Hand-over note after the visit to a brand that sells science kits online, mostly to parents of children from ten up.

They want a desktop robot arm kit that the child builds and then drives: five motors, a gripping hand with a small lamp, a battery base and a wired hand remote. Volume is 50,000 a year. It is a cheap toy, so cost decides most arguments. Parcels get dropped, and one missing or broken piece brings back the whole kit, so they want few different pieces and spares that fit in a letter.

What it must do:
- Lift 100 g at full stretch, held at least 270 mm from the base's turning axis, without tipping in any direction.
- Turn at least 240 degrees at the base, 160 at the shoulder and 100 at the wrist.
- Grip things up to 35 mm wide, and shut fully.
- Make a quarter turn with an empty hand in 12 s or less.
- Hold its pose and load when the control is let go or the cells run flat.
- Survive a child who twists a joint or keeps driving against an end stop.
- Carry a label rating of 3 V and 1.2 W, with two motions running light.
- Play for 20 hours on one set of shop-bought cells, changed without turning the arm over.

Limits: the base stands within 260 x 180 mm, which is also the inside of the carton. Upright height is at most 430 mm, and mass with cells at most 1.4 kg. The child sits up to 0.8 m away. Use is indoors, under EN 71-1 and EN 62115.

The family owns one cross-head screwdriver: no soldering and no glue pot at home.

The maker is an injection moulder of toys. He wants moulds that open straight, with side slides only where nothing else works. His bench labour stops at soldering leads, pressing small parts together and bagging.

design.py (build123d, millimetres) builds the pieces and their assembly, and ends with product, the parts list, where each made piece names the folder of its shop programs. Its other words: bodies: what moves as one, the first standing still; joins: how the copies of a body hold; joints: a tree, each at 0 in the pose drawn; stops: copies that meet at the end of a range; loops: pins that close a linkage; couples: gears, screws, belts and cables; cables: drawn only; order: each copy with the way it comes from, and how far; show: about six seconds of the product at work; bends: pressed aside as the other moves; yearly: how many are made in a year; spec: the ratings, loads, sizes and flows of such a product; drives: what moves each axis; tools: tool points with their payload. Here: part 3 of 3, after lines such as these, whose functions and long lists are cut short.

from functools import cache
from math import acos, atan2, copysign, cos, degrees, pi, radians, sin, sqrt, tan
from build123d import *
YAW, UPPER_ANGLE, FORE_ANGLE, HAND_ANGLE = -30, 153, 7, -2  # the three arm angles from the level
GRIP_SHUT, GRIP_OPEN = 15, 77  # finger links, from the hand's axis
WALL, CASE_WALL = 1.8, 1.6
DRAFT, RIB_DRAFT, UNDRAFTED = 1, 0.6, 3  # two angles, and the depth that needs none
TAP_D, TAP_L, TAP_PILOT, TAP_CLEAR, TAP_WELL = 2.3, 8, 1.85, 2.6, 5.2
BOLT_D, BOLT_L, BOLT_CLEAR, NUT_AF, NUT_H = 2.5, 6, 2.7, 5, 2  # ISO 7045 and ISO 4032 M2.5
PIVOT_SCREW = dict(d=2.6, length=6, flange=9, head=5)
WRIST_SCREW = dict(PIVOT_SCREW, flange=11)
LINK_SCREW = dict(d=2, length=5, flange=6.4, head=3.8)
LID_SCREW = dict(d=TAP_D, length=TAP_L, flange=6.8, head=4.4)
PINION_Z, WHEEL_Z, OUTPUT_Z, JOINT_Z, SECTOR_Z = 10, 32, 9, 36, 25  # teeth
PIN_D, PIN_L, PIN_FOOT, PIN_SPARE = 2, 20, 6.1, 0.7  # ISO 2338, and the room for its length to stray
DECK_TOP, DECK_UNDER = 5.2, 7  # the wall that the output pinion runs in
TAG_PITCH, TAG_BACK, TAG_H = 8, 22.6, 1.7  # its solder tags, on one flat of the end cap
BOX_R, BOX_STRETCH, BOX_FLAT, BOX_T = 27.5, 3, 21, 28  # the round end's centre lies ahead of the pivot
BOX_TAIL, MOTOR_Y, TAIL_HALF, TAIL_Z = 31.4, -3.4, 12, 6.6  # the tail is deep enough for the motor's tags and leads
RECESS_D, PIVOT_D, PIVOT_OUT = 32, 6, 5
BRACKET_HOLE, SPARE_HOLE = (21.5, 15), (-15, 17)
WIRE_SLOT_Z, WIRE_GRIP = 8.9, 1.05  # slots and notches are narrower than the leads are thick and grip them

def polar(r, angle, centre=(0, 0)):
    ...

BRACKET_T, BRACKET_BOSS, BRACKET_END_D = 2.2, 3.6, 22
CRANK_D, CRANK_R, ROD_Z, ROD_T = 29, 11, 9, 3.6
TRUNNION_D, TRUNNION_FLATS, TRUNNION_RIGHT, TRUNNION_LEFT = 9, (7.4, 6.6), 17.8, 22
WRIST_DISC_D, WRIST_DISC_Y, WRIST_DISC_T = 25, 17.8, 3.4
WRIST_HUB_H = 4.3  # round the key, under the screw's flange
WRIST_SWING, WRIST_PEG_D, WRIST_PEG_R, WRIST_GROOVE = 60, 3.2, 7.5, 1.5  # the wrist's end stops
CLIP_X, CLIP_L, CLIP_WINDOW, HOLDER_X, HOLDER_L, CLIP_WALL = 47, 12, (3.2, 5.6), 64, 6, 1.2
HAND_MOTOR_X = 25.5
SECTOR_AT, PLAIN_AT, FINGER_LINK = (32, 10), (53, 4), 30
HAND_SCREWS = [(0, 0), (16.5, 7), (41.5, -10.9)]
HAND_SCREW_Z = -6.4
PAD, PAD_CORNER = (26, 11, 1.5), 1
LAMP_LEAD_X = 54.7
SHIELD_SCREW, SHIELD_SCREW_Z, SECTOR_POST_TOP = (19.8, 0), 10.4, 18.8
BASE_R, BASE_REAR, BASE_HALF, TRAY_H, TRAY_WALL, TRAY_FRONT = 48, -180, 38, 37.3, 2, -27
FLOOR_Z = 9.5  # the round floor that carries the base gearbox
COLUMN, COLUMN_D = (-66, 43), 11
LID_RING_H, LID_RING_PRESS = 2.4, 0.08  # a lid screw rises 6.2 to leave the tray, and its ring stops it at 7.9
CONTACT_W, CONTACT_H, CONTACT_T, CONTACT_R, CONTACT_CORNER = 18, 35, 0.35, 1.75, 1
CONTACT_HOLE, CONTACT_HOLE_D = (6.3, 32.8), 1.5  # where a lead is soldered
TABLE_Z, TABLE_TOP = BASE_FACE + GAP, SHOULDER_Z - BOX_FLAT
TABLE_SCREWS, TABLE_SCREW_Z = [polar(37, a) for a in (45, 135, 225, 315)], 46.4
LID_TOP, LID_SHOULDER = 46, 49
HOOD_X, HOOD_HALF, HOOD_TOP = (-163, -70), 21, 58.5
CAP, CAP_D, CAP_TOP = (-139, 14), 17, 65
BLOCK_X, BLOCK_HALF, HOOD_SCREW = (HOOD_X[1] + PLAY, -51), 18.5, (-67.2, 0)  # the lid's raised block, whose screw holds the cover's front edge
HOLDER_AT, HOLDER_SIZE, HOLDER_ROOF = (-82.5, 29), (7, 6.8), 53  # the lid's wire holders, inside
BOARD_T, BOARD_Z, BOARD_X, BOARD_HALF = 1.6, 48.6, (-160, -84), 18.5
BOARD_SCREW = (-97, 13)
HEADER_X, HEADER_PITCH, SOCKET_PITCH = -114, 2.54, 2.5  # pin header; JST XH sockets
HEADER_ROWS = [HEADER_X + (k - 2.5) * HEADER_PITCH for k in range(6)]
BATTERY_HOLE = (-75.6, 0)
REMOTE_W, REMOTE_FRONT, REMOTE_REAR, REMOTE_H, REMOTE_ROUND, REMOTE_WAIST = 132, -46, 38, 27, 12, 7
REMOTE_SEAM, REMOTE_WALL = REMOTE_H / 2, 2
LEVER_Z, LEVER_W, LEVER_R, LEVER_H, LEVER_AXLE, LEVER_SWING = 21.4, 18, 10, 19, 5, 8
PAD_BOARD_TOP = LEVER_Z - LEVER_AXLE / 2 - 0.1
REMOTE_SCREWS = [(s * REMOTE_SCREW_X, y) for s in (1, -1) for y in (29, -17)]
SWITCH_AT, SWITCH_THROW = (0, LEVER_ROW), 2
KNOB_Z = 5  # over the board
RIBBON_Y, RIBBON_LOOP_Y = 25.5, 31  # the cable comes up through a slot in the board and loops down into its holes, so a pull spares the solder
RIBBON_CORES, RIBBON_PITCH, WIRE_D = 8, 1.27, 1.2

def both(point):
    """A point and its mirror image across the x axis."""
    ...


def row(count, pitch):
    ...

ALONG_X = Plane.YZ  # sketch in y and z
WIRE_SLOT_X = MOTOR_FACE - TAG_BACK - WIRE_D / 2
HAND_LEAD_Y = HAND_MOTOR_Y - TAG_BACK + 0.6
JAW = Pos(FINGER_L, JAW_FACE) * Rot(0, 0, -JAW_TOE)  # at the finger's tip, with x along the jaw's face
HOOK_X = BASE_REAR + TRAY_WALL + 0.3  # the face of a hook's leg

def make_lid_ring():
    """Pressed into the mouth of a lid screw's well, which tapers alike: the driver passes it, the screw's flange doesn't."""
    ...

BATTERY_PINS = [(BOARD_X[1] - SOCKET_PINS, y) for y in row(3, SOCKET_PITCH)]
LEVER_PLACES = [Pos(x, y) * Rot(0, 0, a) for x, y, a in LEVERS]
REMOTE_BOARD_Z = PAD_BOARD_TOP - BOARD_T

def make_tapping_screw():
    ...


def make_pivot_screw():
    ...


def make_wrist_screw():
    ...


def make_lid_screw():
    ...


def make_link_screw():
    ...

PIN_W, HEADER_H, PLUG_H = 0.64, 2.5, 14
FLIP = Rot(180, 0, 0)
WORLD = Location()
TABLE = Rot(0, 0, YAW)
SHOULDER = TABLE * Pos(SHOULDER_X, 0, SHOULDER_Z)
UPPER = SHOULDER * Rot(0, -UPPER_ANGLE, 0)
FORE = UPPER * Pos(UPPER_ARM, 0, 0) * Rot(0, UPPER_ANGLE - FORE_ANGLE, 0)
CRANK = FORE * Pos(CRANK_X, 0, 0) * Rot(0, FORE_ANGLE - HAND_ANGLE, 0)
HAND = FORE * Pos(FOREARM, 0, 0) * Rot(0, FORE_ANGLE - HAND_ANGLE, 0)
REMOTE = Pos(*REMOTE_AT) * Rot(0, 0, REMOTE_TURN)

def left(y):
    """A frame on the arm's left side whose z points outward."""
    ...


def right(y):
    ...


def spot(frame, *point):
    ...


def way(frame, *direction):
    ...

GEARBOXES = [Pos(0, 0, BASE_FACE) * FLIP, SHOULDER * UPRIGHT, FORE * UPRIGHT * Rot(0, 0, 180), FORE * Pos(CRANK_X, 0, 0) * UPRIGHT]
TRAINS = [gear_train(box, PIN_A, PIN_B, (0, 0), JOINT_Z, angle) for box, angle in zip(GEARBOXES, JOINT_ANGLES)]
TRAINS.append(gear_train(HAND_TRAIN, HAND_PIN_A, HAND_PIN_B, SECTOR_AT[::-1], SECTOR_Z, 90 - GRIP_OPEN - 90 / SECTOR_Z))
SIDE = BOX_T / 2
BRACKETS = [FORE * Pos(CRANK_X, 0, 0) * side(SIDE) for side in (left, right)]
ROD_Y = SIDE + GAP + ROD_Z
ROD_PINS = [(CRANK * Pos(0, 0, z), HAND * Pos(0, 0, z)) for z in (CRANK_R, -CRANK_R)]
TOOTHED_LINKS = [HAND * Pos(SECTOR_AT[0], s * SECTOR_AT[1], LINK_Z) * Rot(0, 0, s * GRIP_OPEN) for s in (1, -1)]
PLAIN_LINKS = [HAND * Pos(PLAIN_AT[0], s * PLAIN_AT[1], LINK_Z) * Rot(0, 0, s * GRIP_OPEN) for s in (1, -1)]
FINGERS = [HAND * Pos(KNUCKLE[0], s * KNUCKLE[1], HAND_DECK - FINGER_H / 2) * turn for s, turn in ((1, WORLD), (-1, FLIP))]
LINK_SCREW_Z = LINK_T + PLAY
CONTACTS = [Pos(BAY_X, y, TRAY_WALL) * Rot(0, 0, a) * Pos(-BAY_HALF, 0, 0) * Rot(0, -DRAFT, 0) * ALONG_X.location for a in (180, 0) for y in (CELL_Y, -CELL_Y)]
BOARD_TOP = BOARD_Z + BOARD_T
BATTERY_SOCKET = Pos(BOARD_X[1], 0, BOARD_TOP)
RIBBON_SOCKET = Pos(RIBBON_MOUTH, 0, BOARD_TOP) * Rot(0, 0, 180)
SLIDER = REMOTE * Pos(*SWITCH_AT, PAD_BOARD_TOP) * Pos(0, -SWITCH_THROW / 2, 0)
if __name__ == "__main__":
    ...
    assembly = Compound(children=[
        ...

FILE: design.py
        *[Pos(*p, TRAY_H + WALL) * make_lid_screw() for p in both(COLUMN)],  # Lid screw
        *[Pos(*p, LID_SHOULDER + 1 - LID_RING_H) * make_lid_ring() for p in both(COLUMN)],  # Lid ring
        *[Pos(*p, BOARD_TOP) * make_tapping_screw() for p in both(BOARD_SCREW)],  # Board screw
        *[Pos(*p, BOARD_Z - CASE_WALL) * FLIP * make_tapping_screw() for p in both(CAP)],  # Cover screw
        Pos(*HOOD_SCREW, HOOD_TOP) * make_pivot_screw(),  # Block screw-1
        *[TABLE * Pos(*p, TABLE_SCREW_Z) * make_tapping_screw() for p in TABLE_SCREWS],  # Turntable screw
        *[bracket * Pos(*p, BRACKET_T) * make_tapping_screw() for bracket in BRACKETS for p in both(BRACKET_HOLE)],  # Bracket screw
        *[HAND * Pos(*p, HAND_SCREW_Z) * FLIP * make_tapping_screw() for p in HAND_SCREWS],  # Hand screw
        HAND * Pos(*SHIELD_SCREW, SHIELD_SCREW_Z) * FLIP * make_tapping_screw(),  # Hand screw
        *[REMOTE * Pos(*p, REMOTE_BOARD_Z - CASE_WALL) * FLIP * make_tapping_screw() for p in REMOTE_SCREWS],  # Remote screw
        *[box * Pos(0, 0, -PIVOT_OUT) * FLIP * make_pivot_screw() for box in GEARBOXES],  # Pivot screw
        Pos(0, 0, FLOOR_Z - PIVOT_OUT - 0.1) * FLIP * make_pivot_screw(),  # Pivot screw
        *[box * Pos(0, 0, BOX_T + PIVOT_OUT) * make_pivot_screw() for box in GEARBOXES[1:3]],  # Pivot screw
        HAND * left(WRIST_DISC_Y + WRIST_HUB_H) * make_wrist_screw(),  # Wrist screw
        HAND * right(TRUNNION_RIGHT) * make_wrist_screw(),  # Wrist screw
        *[pins[end] * left(ROD_Y + ROD_T + 0.1) * make_link_screw() for end in (0, 1) for pins in ROD_PINS],  # Rod screw
        *[link * Pos(0, 0, LINK_SCREW_Z) * make_link_screw() for link in PLAIN_LINKS],  # Link screw
        *[link * Pos(FINGER_LINK, 0, LINK_SCREW_Z) * make_link_screw() for link in TOOTHED_LINKS + PLAIN_LINKS],  # Finger screw
    ])


# ================================================================ the product
def copies(name, *numbers):
    return [f"{name}-{n}" for n in numbers]


def made(material, finish, *names, **more):
    return {name: {"folder": name.lower().replace(" ", "_"), "material": material, "finish": finish, **more} for name in names}


def flange_screw(d, length, flange, head):
    thread = {"male": True, "d": d, "pitch": -0.45 * d, "from": [0, 0, 0], "to": [0, 0, -length]}
    return {"bought": f"flange-head tapping screw {d} x {length}, cross recess", "material": "steel", "finish": "nickel steel", "threads": [thread]}


def put(names, frame=WORLD, direction=(0, 0, 1), travel=30):
    return {"put": [names] if isinstance(names, str) else names, "from": way(frame, *direction), "travel": travel}


def hinge(name, on, moves, frame, **more):
    """A hinge about a frame's z axis."""
    return {"name": name, "type": "hinge", "on": on, "moves": moves, "at": spot(frame, 0, 0, 0), "axis": way(frame, 0, 0, 1), **more}


def levers(*ways):
    return {f"lever {n}": pushed * LEVER_SWING for n, pushed in enumerate(ways, 1)}


BLACK, ORANGE, POM = "#1d1d1f plastic", "#f2641e plastic", "acetal (POM)"
DOWN, LEFT, RIGHT = (0, 0, -1), (0, 1, 0), (0, -1, 0)
MOTOR = "brushed DC motor, size 130, 3 V 0.2 A 8500 rpm, knurled shaft"
SLIDE_SWITCH = "slide switch SS-12D00, one pole, two detented positions, 0.5 A"
AXES = ["base", "shoulder", "elbow", "wrist", "grip"]
CARRIERS = ["base", "turntable", "forearm", "forearm", "hand"]
DRIVEN = ["base", "shoulder", "elbow", "crank", "grip"]  # the joint that each output pinion turns
STAGE = WHEEL_Z / PINION_Z
LAST_STAGE = [teeth / OUTPUT_Z for teeth in (JOINT_Z, -JOINT_Z, JOINT_Z, -JOINT_Z, SECTOR_Z)]
DRIVEN_GEARS = [*copies("Joint gear", 1, 2, 3, 4), "Toothed link-1"]


def gearbox_copies(n):
    """What stands still in the nth joint gearbox."""
    return [f"Gearbox shell-{n}", f"Gearbox lid-{n}", f"Motor-{n}", f"Pivot screw-{n}", *copies("Gear pin", 2 * n - 1, 2 * n),
            *copies("Nut", *range(4 * n - 3, 4 * n + 1)), *copies("Gearbox screw", *range(3 * n - 2, 3 * n + 1))]


def train_steps(n):
    """Stacks the nth gear train, each piece greased, in its open case, and lays the motor in."""
    frame, motor = TRAINS[n - 1]["frame"], TRAINS[n - 1]["motor"]
    stack = [f"Output pinion-{n}", copies("Gear pin", 2 * n - 1, 2 * n), f"Clutch gear-{n}", f"Lower gear-{n}", f"Step gear-{n}", f"Worm wheel-{n}"]
    return [*[put(names, frame) for names in stack],
            {"group": f"motor {n}", "steps": [{"put": [f"Motor-{n}", f"Motor shaft-{n}"]}, put(f"Worm-{n}", motor, travel=12)]}, put(f"@motor {n}", frame)]


def gearbox_group(n):
    box = GEARBOXES[n - 1]
    return {"group": f"{AXES[n - 1]} gearbox", "steps": [
        {"put": [f"Gearbox shell-{n}"]}, *train_steps(n), put(copies("Nut", *range(4 * n - 3, 4 * n + 1)), box),
        put(f"Gearbox lid-{n}", box), put(copies("Gearbox screw", *range(3 * n - 2, 3 * n + 1)), box, DOWN)]}


bodies = {
    "base": ["Base tray-1"],  # with the remote, which lies loose on the table at the end of its cable
    "turntable": ["Turntable disc-1", "Turntable cover-1", "Joint gear-1", *gearbox_copies(2), "Pivot screw-6", *copies("Shoulder bolt", 1, 2), *copies("Turntable screw", 1, 2, 3, 4)],
    "upper arm": [*copies("Upper arm plate", 1, 2), *copies("Joint gear", 2, 3), *copies("Wire clip", 1, 2)],
    "forearm": [*gearbox_copies(3), *gearbox_copies(4), "Pivot screw-7", *copies("Forearm strip", 1, 2), *copies("Strip bolt", *range(1, 9)),
                *copies("Wrist bracket", 1, 2), *copies("Bracket screw", 1, 2, 3, 4), "Wire holder-1"],
    "hand": ["Hand frame-1", "Hand tub-1", "Hand shield-1", "Lamp-1", "Motor-5", "Wrist disc-1", *copies("Gear pin", 9, 10), *copies("Hand screw", 1, 2, 3, 4),
             *copies("Wrist screw", 1, 2), *copies("Rod screw", 3, 4), *copies("Link screw", 1, 2)],
    "crank": ["Crank disc-1", "Joint gear-4", *copies("Rod screw", 1, 2)],
    "upper rod": ["Wrist rod-1"],
    "lower rod": ["Wrist rod-2"],
    "lamp knob": ["Lamp knob-1", "Switch handle-1"],
}
ACROSS = right(0)  # its z is the way of the three arm axes: a positive turn lifts
# Moulded faces meet just past the ends of the driven ranges, and the clutch then slips; folded down, the forearm meets the base sooner.
joints = [
    hinge("base", "base", "turntable", Pos(0, 0, TABLE_Z), range=[-135 - YAW, 135 - YAW]),
    hinge("shoulder", "turntable", "upper arm", UPPER * ACROSS, range=[-UPPER_ANGLE, 180 - UPPER_ANGLE]),
    hinge("elbow", "upper arm", "forearm", FORE * ACROSS, range=[a + UPPER_ANGLE - FORE_ANGLE for a in (-150, 150)]),
    hinge("wrist", "forearm", "hand", HAND * ACROSS, range=[a + FORE_ANGLE - HAND_ANGLE for a in (-WRIST_SWING, WRIST_SWING)]),
    hinge("grip", "hand", "left toothed link", TOOTHED_LINKS[0], range=[GRIP_SHUT - GRIP_OPEN, 0]),
    hinge("right toothed link", "hand", "right toothed link", TOOTHED_LINKS[1]),
    hinge("crank", "forearm", "crank", CRANK * right(-SIDE)),
    {"name": "lamp knob", "type": "slide", "on": "base", "moves": "lamp knob", "at": spot(SLIDER, 0, 0, KNOB_Z + 2), "axis": way(SLIDER, 0, 1, 0),
     "range": [0, SWITCH_THROW], "holds_by": ["Switch handle-1", "Lamp switch-1"]},
]
loops, couples, drives = [], [{"follows": "right toothed link", "drive": "grip", "ratio": -1, "between": copies("Toothed link", 2, 1)}], []
for name, (start, end) in zip(("upper rod", "lower rod"), ROD_PINS):
    joints.append(hinge(name, "hand", name, end * left(ROD_Y)))
    loops.append({"between": [name, "crank"], "at": spot(start, 0, ROD_Y, 0), "axis": way(start, *LEFT)})
for n, side in enumerate(("left", "right"), 1):
    bodies |= {f"{side} toothed link": [f"Toothed link-{n}"], f"{side} plain link": [f"Plain link-{n}"], f"{side} finger": [f"Finger-{n}", f"Finger pad-{n}", *copies("Finger screw", n, n + 2)]}
    joints += [hinge(f"{side} plain link", "hand", f"{side} plain link", PLAIN_LINKS[n - 1]),
               hinge(f"{side} finger", f"{side} toothed link", f"{side} finger", TOOTHED_LINKS[n - 1] * Pos(FINGER_LINK, 0, 0))]
    loops.append({"between": [f"{side} plain link", f"{side} finger"], "at": spot(PLAIN_LINKS[n - 1], FINGER_LINK, 0, 0), "axis": way(HAND, 0, 0, 1)})
for n, (axis, carrier, train) in enumerate(zip(AXES, CARRIERS, TRAINS), 1):
    # body, its place, its copies (the first meshes with the stage before, the last with the next), turns for one of the stage before
    stages = [("pinion", train["pinion"] * Pos(0, 0, DECK_UNDER), [f"Output pinion-{n}", f"Clutch gear-{n}"], LAST_STAGE[n - 1]),
              ("lower gear", train["lower"], [f"Lower gear-{n}"], -STAGE), ("upper gear", train["step"], [f"Step gear-{n}"], -STAGE),
              ("worm wheel", train["wheel"], [f"Worm wheel-{n}"], -STAGE), ("rotor", train["motor"], [f"Worm-{n}", f"Motor shaft-{n}"], -WHEEL_Z)]
    before, gear_before = DRIVEN[n - 1], DRIVEN_GEARS[n - 1]
    for stage, place, names, ratio in stages:
        name = f"{axis} {stage}"
        bodies[name] = names
        joints.append(hinge(name, carrier, name, place))
        couples.append({"follows": name, "drive": before, "ratio": ratio, "between": [names[0], gear_before]})
        before, gear_before = name, names[-1]
    # 7,500 rpm under load through 4,194 to 1 (grip: 2,913 to 1); the clutch gear sets the peak
    rating = dict(rated=0.3, peak=0.7, speed=15) if axis == "grip" else dict(rated=0.75, peak=1.05, speed=10.7)
    drives.append({"joint": axis, "by": [f"Motor-{n}", f"Motor shaft-{n}"], **rating})
for n, place in enumerate(LEVER_PLACES, 1):
    bodies[f"lever {n}"] = [f"Lever-{n}"]
    joints.append(hinge(f"lever {n}", "base", f"lever {n}", REMOTE * place * Pos(0, 0, LEVER_Z) * ALONG_X.location,
                        range=[-LEVER_SWING, LEVER_SWING], holds_by=[f"Contact leaf-{n}", f"Lever-{n}"]))

hand_steps = [
    {"put": ["Hand frame-1"]},
    *[step for n in (1, 2) for step in (
        put(f"Toothed link-{n}", HAND), put(f"Plain link-{n}", HAND), put(f"Link screw-{n}", HAND),
        {"group": f"finger {n}", "steps": [{"put": [f"Finger-{n}"]}, put(f"Finger pad-{n}", FINGERS[n - 1] * JAW, RIGHT, 10)]},
        put(f"@finger {n}", HAND, DOWN), put(copies("Finger screw", n, n + 2), HAND))],
    put("Hand shield-1", HAND), put("Hand screw-4", HAND, DOWN),
    *train_steps(5), put("Lamp-1", HAND, DOWN), put("Hand tub-1", HAND, DOWN), put(copies("Hand screw", 1, 2, 3), HAND, DOWN)]
forearm_steps = [
    {"put": ["Forearm strip-2"]}, gearbox_group(4), put("@wrist gearbox", FORE), gearbox_group(3), put("@elbow gearbox", FORE),
    put(copies("Strip bolt", 5, 6, 7, 8), FORE, DOWN), put("Forearm strip-1", FORE), put(copies("Strip bolt", 1, 2, 3, 4), FORE),
    put("Wrist bracket-1", FORE, LEFT), put(copies("Bracket screw", 1, 2), FORE, LEFT),
    {"group": "hand", "steps": hand_steps}, put("@hand", FORE, RIGHT, 60),
    put("Wrist bracket-2", FORE, RIGHT), put(copies("Bracket screw", 3, 4), FORE, RIGHT), put("Wrist screw-2", FORE, RIGHT),
    put("Wrist disc-1", FORE, LEFT), put("Wrist screw-1", FORE, LEFT),
    put(copies("Joint gear", 3, 4), FORE, LEFT), put("Crank disc-1", FORE, LEFT), put("Pivot screw-4", FORE, LEFT),
    put(copies("Wrist rod", 1, 2), FORE, LEFT), put(copies("Rod screw", 1, 2, 3, 4), FORE, LEFT), put("Wire holder-1", FORE, DOWN, 25)]

lid_steps = [
    {"put": ["Battery lid-1"]},
    {"group": "base board", "steps": [{"put": ["Base board-1"]}, put(["Motor header-1", "Battery socket-1", "Remote socket-1"])]},
    put("@base board"), put(copies("Board screw", 1, 2)), put("Battery plug-1", direction=(1, 0, 0), travel=10),
    put("Board cover-1"), put(copies("Cover screw", 1, 2), direction=DOWN), put("Block screw-1")]
remote_steps = [
    {"put": ["Remote top-1"]}, put(copies("Lever", 1, 2, 3, 4, 5), direction=DOWN, travel=40),
    {"group": "remote board", "steps": [{"put": ["Remote board-1"]}, put(copies("Contact leaf", 1, 2, 3, 4, 5)), put(["Lamp switch-1", "Switch handle-1"]), put("Lamp knob-1")]},
    put("@remote board", direction=DOWN), put("Remote bottom-1", direction=DOWN), put(copies("Remote screw", 1, 2, 3, 4), direction=DOWN)]
order = [
    {"put": ["Base tray-1"]}, put(copies("Cell contact", 1, 2), direction=(tan(radians(DRAFT)), 0, 1), travel=40), put(copies("Cell contact", 3, 4), direction=(-tan(radians(DRAFT)), 0, 1), travel=40),
    gearbox_group(1), put("@base gearbox", travel=40), put(copies("Base bolt", 1, 2), direction=LEFT), put(copies("Base bolt", 3, 4), direction=RIGHT), put("Pivot screw-5", direction=DOWN),
    put("Base band-1", travel=40), put(copies("Band screw", 1, 2, 3), direction=DOWN),
    put("Joint gear-1"), put("Turntable disc-1"), put("Pivot screw-1"),
    {"group": "shoulder", "steps": [{"put": ["Turntable cover-1"]}, gearbox_group(2), put("@shoulder gearbox"), put(copies("Shoulder bolt", 1, 2), direction=DOWN)]},
    put("@shoulder"), put(copies("Turntable screw", 1, 2, 3, 4)),
    *[put(f"D cell-{n}", travel=45) for n in (1, 2, 3, 4)],
    {"group": "lid", "steps": lid_steps},
    {"put": ["@lid"], "turn": {"at": [BASE_REAR, 0, TRAY_H], "axis": RIGHT, "angle": 6}, "path": [[2.5, 0, 0.2], [0, 0, 30]]}, put(copies("Lid screw", 1, 2)),
    put(copies("Lid ring", 1, 2)),  # the maker presses them in over the loose screws; they come after them here, as the screws are drawn driven home
    *[put(f"Lead plug-{n}") for n in range(1, 7)], put("Remote plug-1", direction=(-1, 0, 0), travel=15),
    put("Joint gear-2", UPPER, LEFT), put("Upper arm plate-1", UPPER, LEFT), put("Pivot screw-2", UPPER, LEFT),
    {"group": "forearm", "steps": forearm_steps}, put("@forearm", UPPER, RIGHT, 70), put("Pivot screw-3", UPPER, LEFT),
    put("Upper arm plate-2", UPPER, RIGHT), put(copies("Pivot screw", 6, 7), UPPER, RIGHT),
    put("Wire clip-1", UPPER, LEFT, 10), put("Wire clip-2", UPPER, RIGHT, 10),
    {"group": "remote", "steps": remote_steps}, put("@remote")]


def lead(colours, *stops):
    """Wires side by side. A stop: body, frame, point, direction, and the step from one wire to the next."""
    return [{"d": WIRE_D, "finish": f"{colour} plastic",
             "through": [[body, spot(frame, *(Vector(*point) + Vector(*step) * k)), way(frame, *direction)] for body, frame, point, direction, step in stops]}
            for colour, k in zip(colours, row(len(colours), 1))]


BY_X, BY_Y, BY_Z = (1.3, 0, 0), (0, 1.3, 0), (0, 0, 1.3)
BACK, UP = (-1, 0, 0), (0, 0, 1)


def from_gearbox(n):
    """From the motor's two tags, out through the slot beside its end cap."""
    z, body, box = WIRE_SLOT_Z + WIRE_D / 2, CARRIERS[n - 1], GEARBOXES[n - 1]
    return [(body, box, (WIRE_SLOT_X, MOTOR_Y, z + 0.45), LEFT, (0, TAG_PITCH, 0.9)),
            *[(body, box, (WIRE_SLOT_X, MOTOR_Y + TAIL_HALF + out, z + 0.65), LEFT, BY_Z) for out in (-CASE_WALL, 0.5)]]


def down_the_arm(side, lane):
    """Round the elbow, through the clip on the upper arm, and in a loop on the turntable that pays out as the base turns."""
    y, out, apart, turn = side * (20.8 - 1.6 * lane), side * (27 + 1.5 * lane), 1.5 * lane, 36 + 17 * side
    loop = [(36 - apart, turn + 12, -90), (41.5, turn + 4 - 1.4 * apart, 0), (47 + apart, turn + 12, 90), (47 + apart, turn + 55, 90)]  # radius, bearing, heading
    return [("forearm", FORE, (14, out, 2 + 2 * lane), BACK, BY_Z), ("upper arm", UPPER, (82, out, 17), (-1, 0, 0.1), (0, 0, -1.3)),
            *[("upper arm", UPPER, (CLIP_X + d, y, 11.7), BACK, (0, 0, -1.3)) for d in (CLIP_L / 2, -CLIP_L / 2)],
            ("upper arm", UPPER, (14, side * (29 - apart), 13), (-1, side * 0.3, 0), (0, 0, -1.3)),
            *[("turntable", TABLE, (*polar(r, side * a), 53), (*polar(1, side * (a + heading)), 0), BY_Z) for r, a, heading in loop]]


def to_the_board(side, lane, plug):
    """Through a holder on the battery lid, and from above into a plug."""
    x, y = HEADER_ROWS[plug], side * (HOLDER_AT[1] + 1.6 * (lane - 1))
    return [("base", WORLD, (-45, y + side * 10, 57), (-1, -side * 0.2, -0.1), BY_Z),
            *[("base", WORLD, (HOLDER_AT[0] + d, y, HOLDER_ROOF - 1.6), BACK, BY_Z) for d in (4.5, -4.5)],
            ("base", WORLD, (x + 4, y + side * 2, 66), (-0.4, -side * 0.2, 1), BY_X), ("base", WORLD, (x, side * 12, 80), (0, -side, 0), (0, 0, -side * 1.3)),
            ("base", WORLD, (x, 0, PLUG_TOP), DOWN, (0, HEADER_PITCH, 0))]


def along_the_forearm(z):
    return [("forearm", FORE, (HOLDER_X + d, -15.7, z), BACK, BY_Y) for d in (4, -4)] + [("forearm", FORE, (40, -27, z + 4), (-1, -0.2, 0.2), BY_Z)]


def from_contact(n, hole):
    return "base", CONTACTS[n - 1], (hole * CONTACT_HOLE[0], CONTACT_HOLE[1], CONTACT_T), (0.2 * hole, 0, 1), BY_X


def to_battery_plug(pin):
    y = BATTERY_PINS[pin][1]
    return [("base", WORLD, (BATTERY_HOLE[0], y, LID_TOP - 1), UP, BY_X), ("base", BATTERY_SOCKET, (2.7, y, 2.8), BACK, BY_X)]


def slack(y, *folds):
    """Folds in the valley between the rows of cells, which let the lid lie beside the tray. A fold: x, its two heights, the way into it."""
    stops = [stop for x, low, high, into in folds for stop in (
        ((x, y, low), (into, 0, 0)), ((x + into * (high - low) / 2, y, (low + high) / 2), UP), ((x, y, high), (-into, 0, 0)))]
    return [("base", WORLD, *stop, BY_X) for stop in [*stops, ((BATTERY_HOLE[0] - 7, y, 38), (1, 0, 0))]]


def flat(frame, point, direction, pitch=RIBBON_PITCH):
    """A stop of the flat cable, which lies level across its width."""
    return "base", frame, point, direction, tuple(Vector(-direction[1], direction[0]).normalized() * pitch)


# Rails: four LR20 cells in series give +3 V and -3 V about a centre tap; 0.2 A a running motor, 0.5 A with its clutch slipping.
# Cell contacts -> red (+3 V), orange (tap), black (-3 V) -> battery socket on the base board -> a 1.5 A resettable fuse in each rail
# Base board -> flat cable (+3 V, -3 V, five motor lines, lamp line) -> remote board.
# Each lever presses its leaf, which is one motor's line, onto the +3 V or the -3 V pad; let go, it opens the line and the motor stops.
# Motor header, from the rear: lamp (red pair, 20 mA, by the slide switch), grip (yellow), wrist (orange), elbow (blue), shoulder (blue),
# base (orange). Each motor's black wire returns to the tap through a 0.5 A resettable fuse
# There are no brakes, encoders, sensors or stop button.
PLUG_TOP = BOARD_TOP + HEADER_H + PLUG_H
cables = [
    *lead(("red", "black"), ("hand", HAND, (LAMP_LEAD_X, 0, -WIRE_GRIP / 2), RIGHT, (1.3, 2.5, 0)), ("hand", HAND, (LAMP_LEAD_X, -6.6, -WIRE_GRIP / 2), RIGHT, BY_X),
          ("hand", HAND, (LAMP_LEAD_X, -11, -6), DOWN, BY_X), ("hand", HAND, (42, -10, -21), (-1, -0.3, 0), BY_Y), ("hand", HAND, (8, -20, -21), (-1, -0.3, 0.2), BY_Y), ("forearm", FORE, (90, -24, -12), (-1, 0, 0.2), BY_Y),
          *along_the_forearm(-9.5), *down_the_arm(-1, 1), *to_the_board(-1, 1, 0)),
    *lead(("yellow", "black"), ("hand", HAND, (HAND_MOTOR_X, HAND_LEAD_Y + 0.3, 2.5), BACK, (TAG_PITCH, 0, 0.9)), ("hand", HAND, (HAND_MOTOR_X - 7.4, HAND_LEAD_Y, 1.5), (-1, 0, -0.8), BY_Y),
          *[("hand", HAND, (HAND_MOTOR_X - TAIL_HALF + x, HAND_LEAD_Y, -WIRE_GRIP / 2), BACK, BY_Y) for x in (CASE_WALL + 0.3, 0)],
          ("hand", HAND, (5, -29, -10), DOWN, BY_Y), ("hand", HAND, (6, -31, -28), (-0.3, 0, -1), BY_Y), ("forearm", FORE, (92, -28, -37), (-1, 0.2, 0.3), BY_Y), *along_the_forearm(-13), *down_the_arm(-1, 0), *to_the_board(-1, 0, 1)),
    *lead(("orange", "black"), *from_gearbox(4), ("forearm", FORE, (37.5, -2, 14), RIGHT, (0, 0, -1.3)), ("forearm", FORE, (36, -16, 14), (-0.3, -1, 0), (0, 0, -1.3)),
          *down_the_arm(-1, 2), *to_the_board(-1, 2, 2)),
    *lead(("blue", "black"), *from_gearbox(3), ("forearm", FORE, (29.5, 7.5, -13), (0.5, 1, 0), BY_Z), ("forearm", FORE, (32, 11, -5), UP, (-1.3, 0, 0)),
          ("forearm", FORE, (31, 19, 6), (-0.3, 1, 0.2), (-1.3, 0, 0)), *down_the_arm(1, 0), *to_the_board(1, 1, 3)),
    *lead(("blue", "black"), *from_gearbox(2), ("turntable", SHOULDER, (-33, 3, 14.5), BACK, BY_Y), ("turntable", SHOULDER, (-41, 2, 3), DOWN, BY_Y),
          ("base", WORLD, (-24, 34, 53), (1, 1, -0.2), BY_Z), ("base", WORLD, (-22, 52, 52), (-1, 1, 0), BY_Z), ("base", WORLD, (-42, 50, 52), (-1, -1, 0), BY_Z),
          ("base", WORLD, (-62, 29, 53), (-1, -0.3, 0), BY_Z), *to_the_board(1, 0, 4)[1:]),
    # the base motor's lead lies in a loop on the cells, which lets the lid lie beside the tray
    *lead(("orange", "black"), *from_gearbox(1), ("base", WORLD, (-32, -14, 29), (-1, 0, 0.3), BY_Z), ("base", WORLD, (-36.5, -6, 32), (0, 1, 0.2), BY_Z),
          ("base", WORLD, (-43, 0, 33), BACK, BY_Z), ("base", WORLD, (-51, 0, 34), (-1, -0.1, 0.3), BY_Z),
          *[("base", WORLD, (x, y, 39.5), (*heading, 0), BY_Z) for x, y, heading in ((-63, -7.5, (-1, -0.3)), (-86, -19, (0, -1)), (-72, -29, (1, 0)))],
          ("base", WORLD, (-57, -16, 42), (0, 1, 0.3), BY_Z), ("base", WORLD, (-58, -4, 49), (0.2, 1, 0.5), BY_Z), ("base", WORLD, (BLOCK_X[1] - 0.5, 0, 51.3), (1, 0, 0), BY_Z),
          ("base", WORLD, (-46.5, 9, 51.5), LEFT, BY_Z), ("base", WORLD, (-56, 27, 55.5), (-1, 0.6, 0), BY_Z), *to_the_board(1, 2, 5)[1:]),
    *lead(("red",), from_contact(1, 1), ("base", WORLD, (-58, 2.7, 33), BACK, BY_X), *slack(2.7, (-140, 31, 41, -1)), *to_battery_plug(2)),
    *lead(("black",), from_contact(2, -1), ("base", WORLD, (-58, -2.7, 33), BACK, BY_X), *slack(-2.7, (-140, 31, 41, -1)), *to_battery_plug(0)),
    *lead(("orange",), from_contact(3, -1), ("base", WORLD, (-160, 0, 31), (1, 0, -0.2), BY_X), *slack(0, (-95, 26, 34, 1), (-130, 34, 42, -1)), *to_battery_plug(1)),
    *lead(("orange",), from_contact(3, -1), ("base", WORLD, (HOOK_X + 7.5, 0, 36), RIGHT, BY_X), ("base", CONTACTS[3], (*CONTACT_HOLE, CONTACT_T), (-0.2, 0, -1), BY_X)),
    # one flat cable of 950 mm, drawn as its eight cores
    *lead(["#e9e7df"] * RIBBON_CORES, flat(RIBBON_SOCKET, (2.7, 0, 2.8), (1, 0, 0), SOCKET_PITCH), flat(WORLD, (-186, 4, 53), (-1, 0.4, 0)), flat(WORLD, (-192, 42, 62), (0.4, 1, 0.4)),
          flat(WORLD, (-125, 88, 88), (1, 0.35, 0)), flat(WORLD, (-55, 115, 52), (1, 0.4, -0.7)), flat(WORLD, (-16, 156, 16), (0, 1, -0.4)), flat(WORLD, (-50, 186, 4), (-1, 0.1, -0.1)),
          flat(WORLD, (-118, 175, 1), (-0.7, -0.7, 0)), flat(WORLD, (-98, 113, 1), (0.8, -0.6, 0)), flat(WORLD, (-20, 95, 1), (1, 0.1, 0)),
          flat(WORLD, (48, 138, 8), (1, 0.9, 0.2)), flat(WORLD, (95, 180, 20), (1, 0.8, 0.25)), flat(WORLD, (165, 216, 58), (1, 0, 0.15)),
          flat(REMOTE, (0, 78, 42), (0, -1, -1)), flat(REMOTE, (0, REMOTE_REAR + 4, REMOTE_SEAM), RIGHT), flat(REMOTE, (0, REMOTE_REAR - 3, REMOTE_SEAM), RIGHT),
          *[("base", REMOTE, (0, RIBBON_LOOP_Y, z), UP, (RIBBON_PITCH, 0, 0)) for z in (REMOTE_BOARD_Z, PAD_BOARD_TOP)],
          flat(REMOTE, (0, (RIBBON_Y + RIBBON_LOOP_Y) / 2, PAD_BOARD_TOP + 2.8), RIGHT, 1.6), ("base", REMOTE, (0, RIBBON_Y, PAD_BOARD_TOP), DOWN, (2, 0, 0))),
]

product = {
    "name": "Desktop robot arm toy kit with five motors and a wired remote",
    "yearly": 50000,
    "pieces": {
        **made("ABS", BLACK, "Base tray", "Battery lid", "Turntable disc", "Turntable cover", "Upper arm plate", "Forearm strip", "Wrist bracket", "Crank disc", "Wrist disc",
               "Wrist rod", "Hand frame", "Hand tub", "Plain link", "Finger", "Remote top", "Remote bottom", "Lamp knob", "Lid ring"),
        **made("ABS", BLACK, "Wire clip", "Wire holder", flexible=True),
        **made("ABS", ORANGE, "Base band", "Board cover", "Gearbox shell", "Gearbox lid", "Hand shield", "Lever"),
        **made(POM, BLACK, "Step gear", "Lower gear", "Output pinion", "Joint gear", "Toothed link"),
        **made(POM, "#c8622a plastic", "Worm wheel", folder="step_gear"),
        **made(POM, "#1c3fb0 plastic", "Clutch gear"),
        **made(POM, "white plastic", "Worm"),
        **made("foam", "black foam", "Finger pad"),
        **made("stainless spring steel 301", "nickel steel", "Cell contact", "Contact leaf", flexible=True),
        **made("FR4", "green", "Base board", "Remote board"),
        "Motor": {"bought": MOTOR, "material": "steel", "finish": "zinc steel", "grams": 16.2},
        "Motor shaft": {"bought": MOTOR, "material": "steel", "finish": "steel", "grams": 0.8},
        "D cell": {"bought": "alkaline cell LR20 (D), 1.5 V 15 Ah", "material": "steel", "finish": "#3a4a68 paint", "grams": 140},
        "Lamp": {"bought": "LED 5", "finish": "clear"},
        "Lamp switch": {"bought": SLIDE_SWITCH, "material": "steel", "finish": "nickel steel", "grams": 0.25},
        "Switch handle": {"bought": SLIDE_SWITCH, "material": POM, "finish": "black plastic", "grams": 0.02},
        "Gear pin": {"bought": f"ISO2338 {PIN_D}x{PIN_L}"},
        "Nut": {"bought": f"ISO4032 M{BOLT_D}"},
        **{f"{name} bolt": {"bought": f"ISO7045 M{BOLT_D}x{BOLT_L}"} for name in ("Base", "Shoulder", "Strip")},
        **{f"{name} screw": {"bought": f"TAPPING {TAP_D}x{TAP_L}"} for name in ("Gearbox", "Band", "Board", "Cover", "Turntable", "Bracket", "Hand", "Remote")},
        **{f"{name} screw": flange_screw(**PIVOT_SCREW) for name in ("Pivot", "Block")},
        "Wrist screw": flange_screw(**WRIST_SCREW),
        "Lid screw": flange_screw(**LID_SCREW),
        **{f"{name} screw": flange_screw(**LINK_SCREW) for name in ("Rod", "Link", "Finger")},
        "Motor header": {"bought": "pin header 2 x 6, 2.54 mm, 3 A", "material": "PBT-GF30", "finish": "black plastic", "grams": 0.8},
        "Lead plug": {"bought": "crimp plug 2-way, 2.54 mm, 3 A", "material": "PA6", "finish": "black plastic", "grams": 0.3},
        "Battery socket": {"bought": "JST S3B-XH-A socket, 3 A", "material": "PA6", "finish": "white plastic", "grams": 0.4},
        "Battery plug": {"bought": "JST XHP-3 plug, 3 A", "material": "PA6", "finish": "white plastic", "grams": 0.3},
        "Remote socket": {"bought": "JST S8B-XH-A socket, 3 A", "material": "PA6", "finish": "white plastic", "grams": 1},
        "Remote plug": {"bought": "JST XHP-8 plug, 3 A", "material": "PA6", "finish": "white plastic", "grams": 0.8},
    },
    "bodies": bodies,
    "joins": [
        *[[f"Worm-{n}", f"Motor shaft-{n}", "press"] for n in range(1, 6)],
        *[[f"Gear pin-{2 * n - 1}", f"Gearbox shell-{n}", "press"] for n in range(1, 5)], ["Gear pin-9", "Hand frame-1", "press"],
        *[[f"Wire clip-{n}", f"Upper arm plate-{n}", "snap"] for n in (1, 2)], ["Wire holder-1", "Forearm strip-2", "snap"],
        *[[f"Lid ring-{n}", "Battery lid-1", "press"] for n in (1, 2)],
        *[[f"Finger pad-{n}", f"Finger-{n}", "glue"] for n in (1, 2)],
        *[[name, "Remote board-1", "solder"] for name in (*copies("Contact leaf", 1, 2, 3, 4, 5), "Lamp switch-1")],
        *[[name, "Base board-1", "solder"] for name in ("Motor header-1", "Battery socket-1", "Remote socket-1")],
        # the plugs hold by their spring contacts and pull off by hand
        *[[f"Lead plug-{n}", "Motor header-1", "press"] for n in range(1, 7)],
        ["Battery plug-1", "Battery socket-1", "press"], ["Remote plug-1", "Remote socket-1", "press"],
    ],
    "joints": joints,
    "loops": loops,
    "couples": couples,
    "stops": [*[{"joint": f"lever {n}", "at": at, "between": [f"Lever-{n}", "Remote top-1"]} for n in range(1, 6) for at in (-LEVER_SWING, LEVER_SWING)],
              *[{"joint": "lamp knob", "at": at, "between": ["Switch handle-1", "Lamp switch-1"]} for at in (0, SWITCH_THROW)]],
    "bends": [[f"Contact leaf-{n}", f"Lever-{n}"] for n in range(1, 6)],
    "drives": drives,
    "tools": [{"on": "Finger pad-1", "at": spot(FINGERS[0] * JAW, -10, -PAD[2], 0), "payload_kg": 0.1}],
    "cables": cables,  # long enough for each joint's whole range; between their clips they lie free, and their points there only shape them
    "order": order,
    "show": [
        {"move": {"lamp knob": SWITCH_THROW, **levers(0, -1, 1, -1, 0)}, "seconds": 0.3},
        {"light": True, "seconds": 0.2},
        {"move": {"shoulder": -63, "elbow": 73, "wrist": -15}, "seconds": 1.2},
        {"move": {"shoulder": -95, "elbow": 67, "wrist": -28, **levers(0, -1, -1, -1, 0)}, "seconds": 1},
        {"move": {"grip": -50, **levers(-1, 0, 0, 0, 0)}, "seconds": 0.7},
        {"move": {"shoulder": -68, "elbow": 88, "wrist": 10, **levers(0, 1, 1, 1, 0)}, "seconds": 1},
        {"move": {"base": 100, **levers(0, 0, 0, 0, 1)}, "seconds": 1.2},
        {"move": {"grip": 0, "wrist": -40, **levers(1, -1, 0, 0, 0)}, "seconds": 0.7},
    ],
    "spec": {"grams": 658 + 4 * 140, "volts": 3, "watts": 1.2, "use": "toy, indoor"},
}
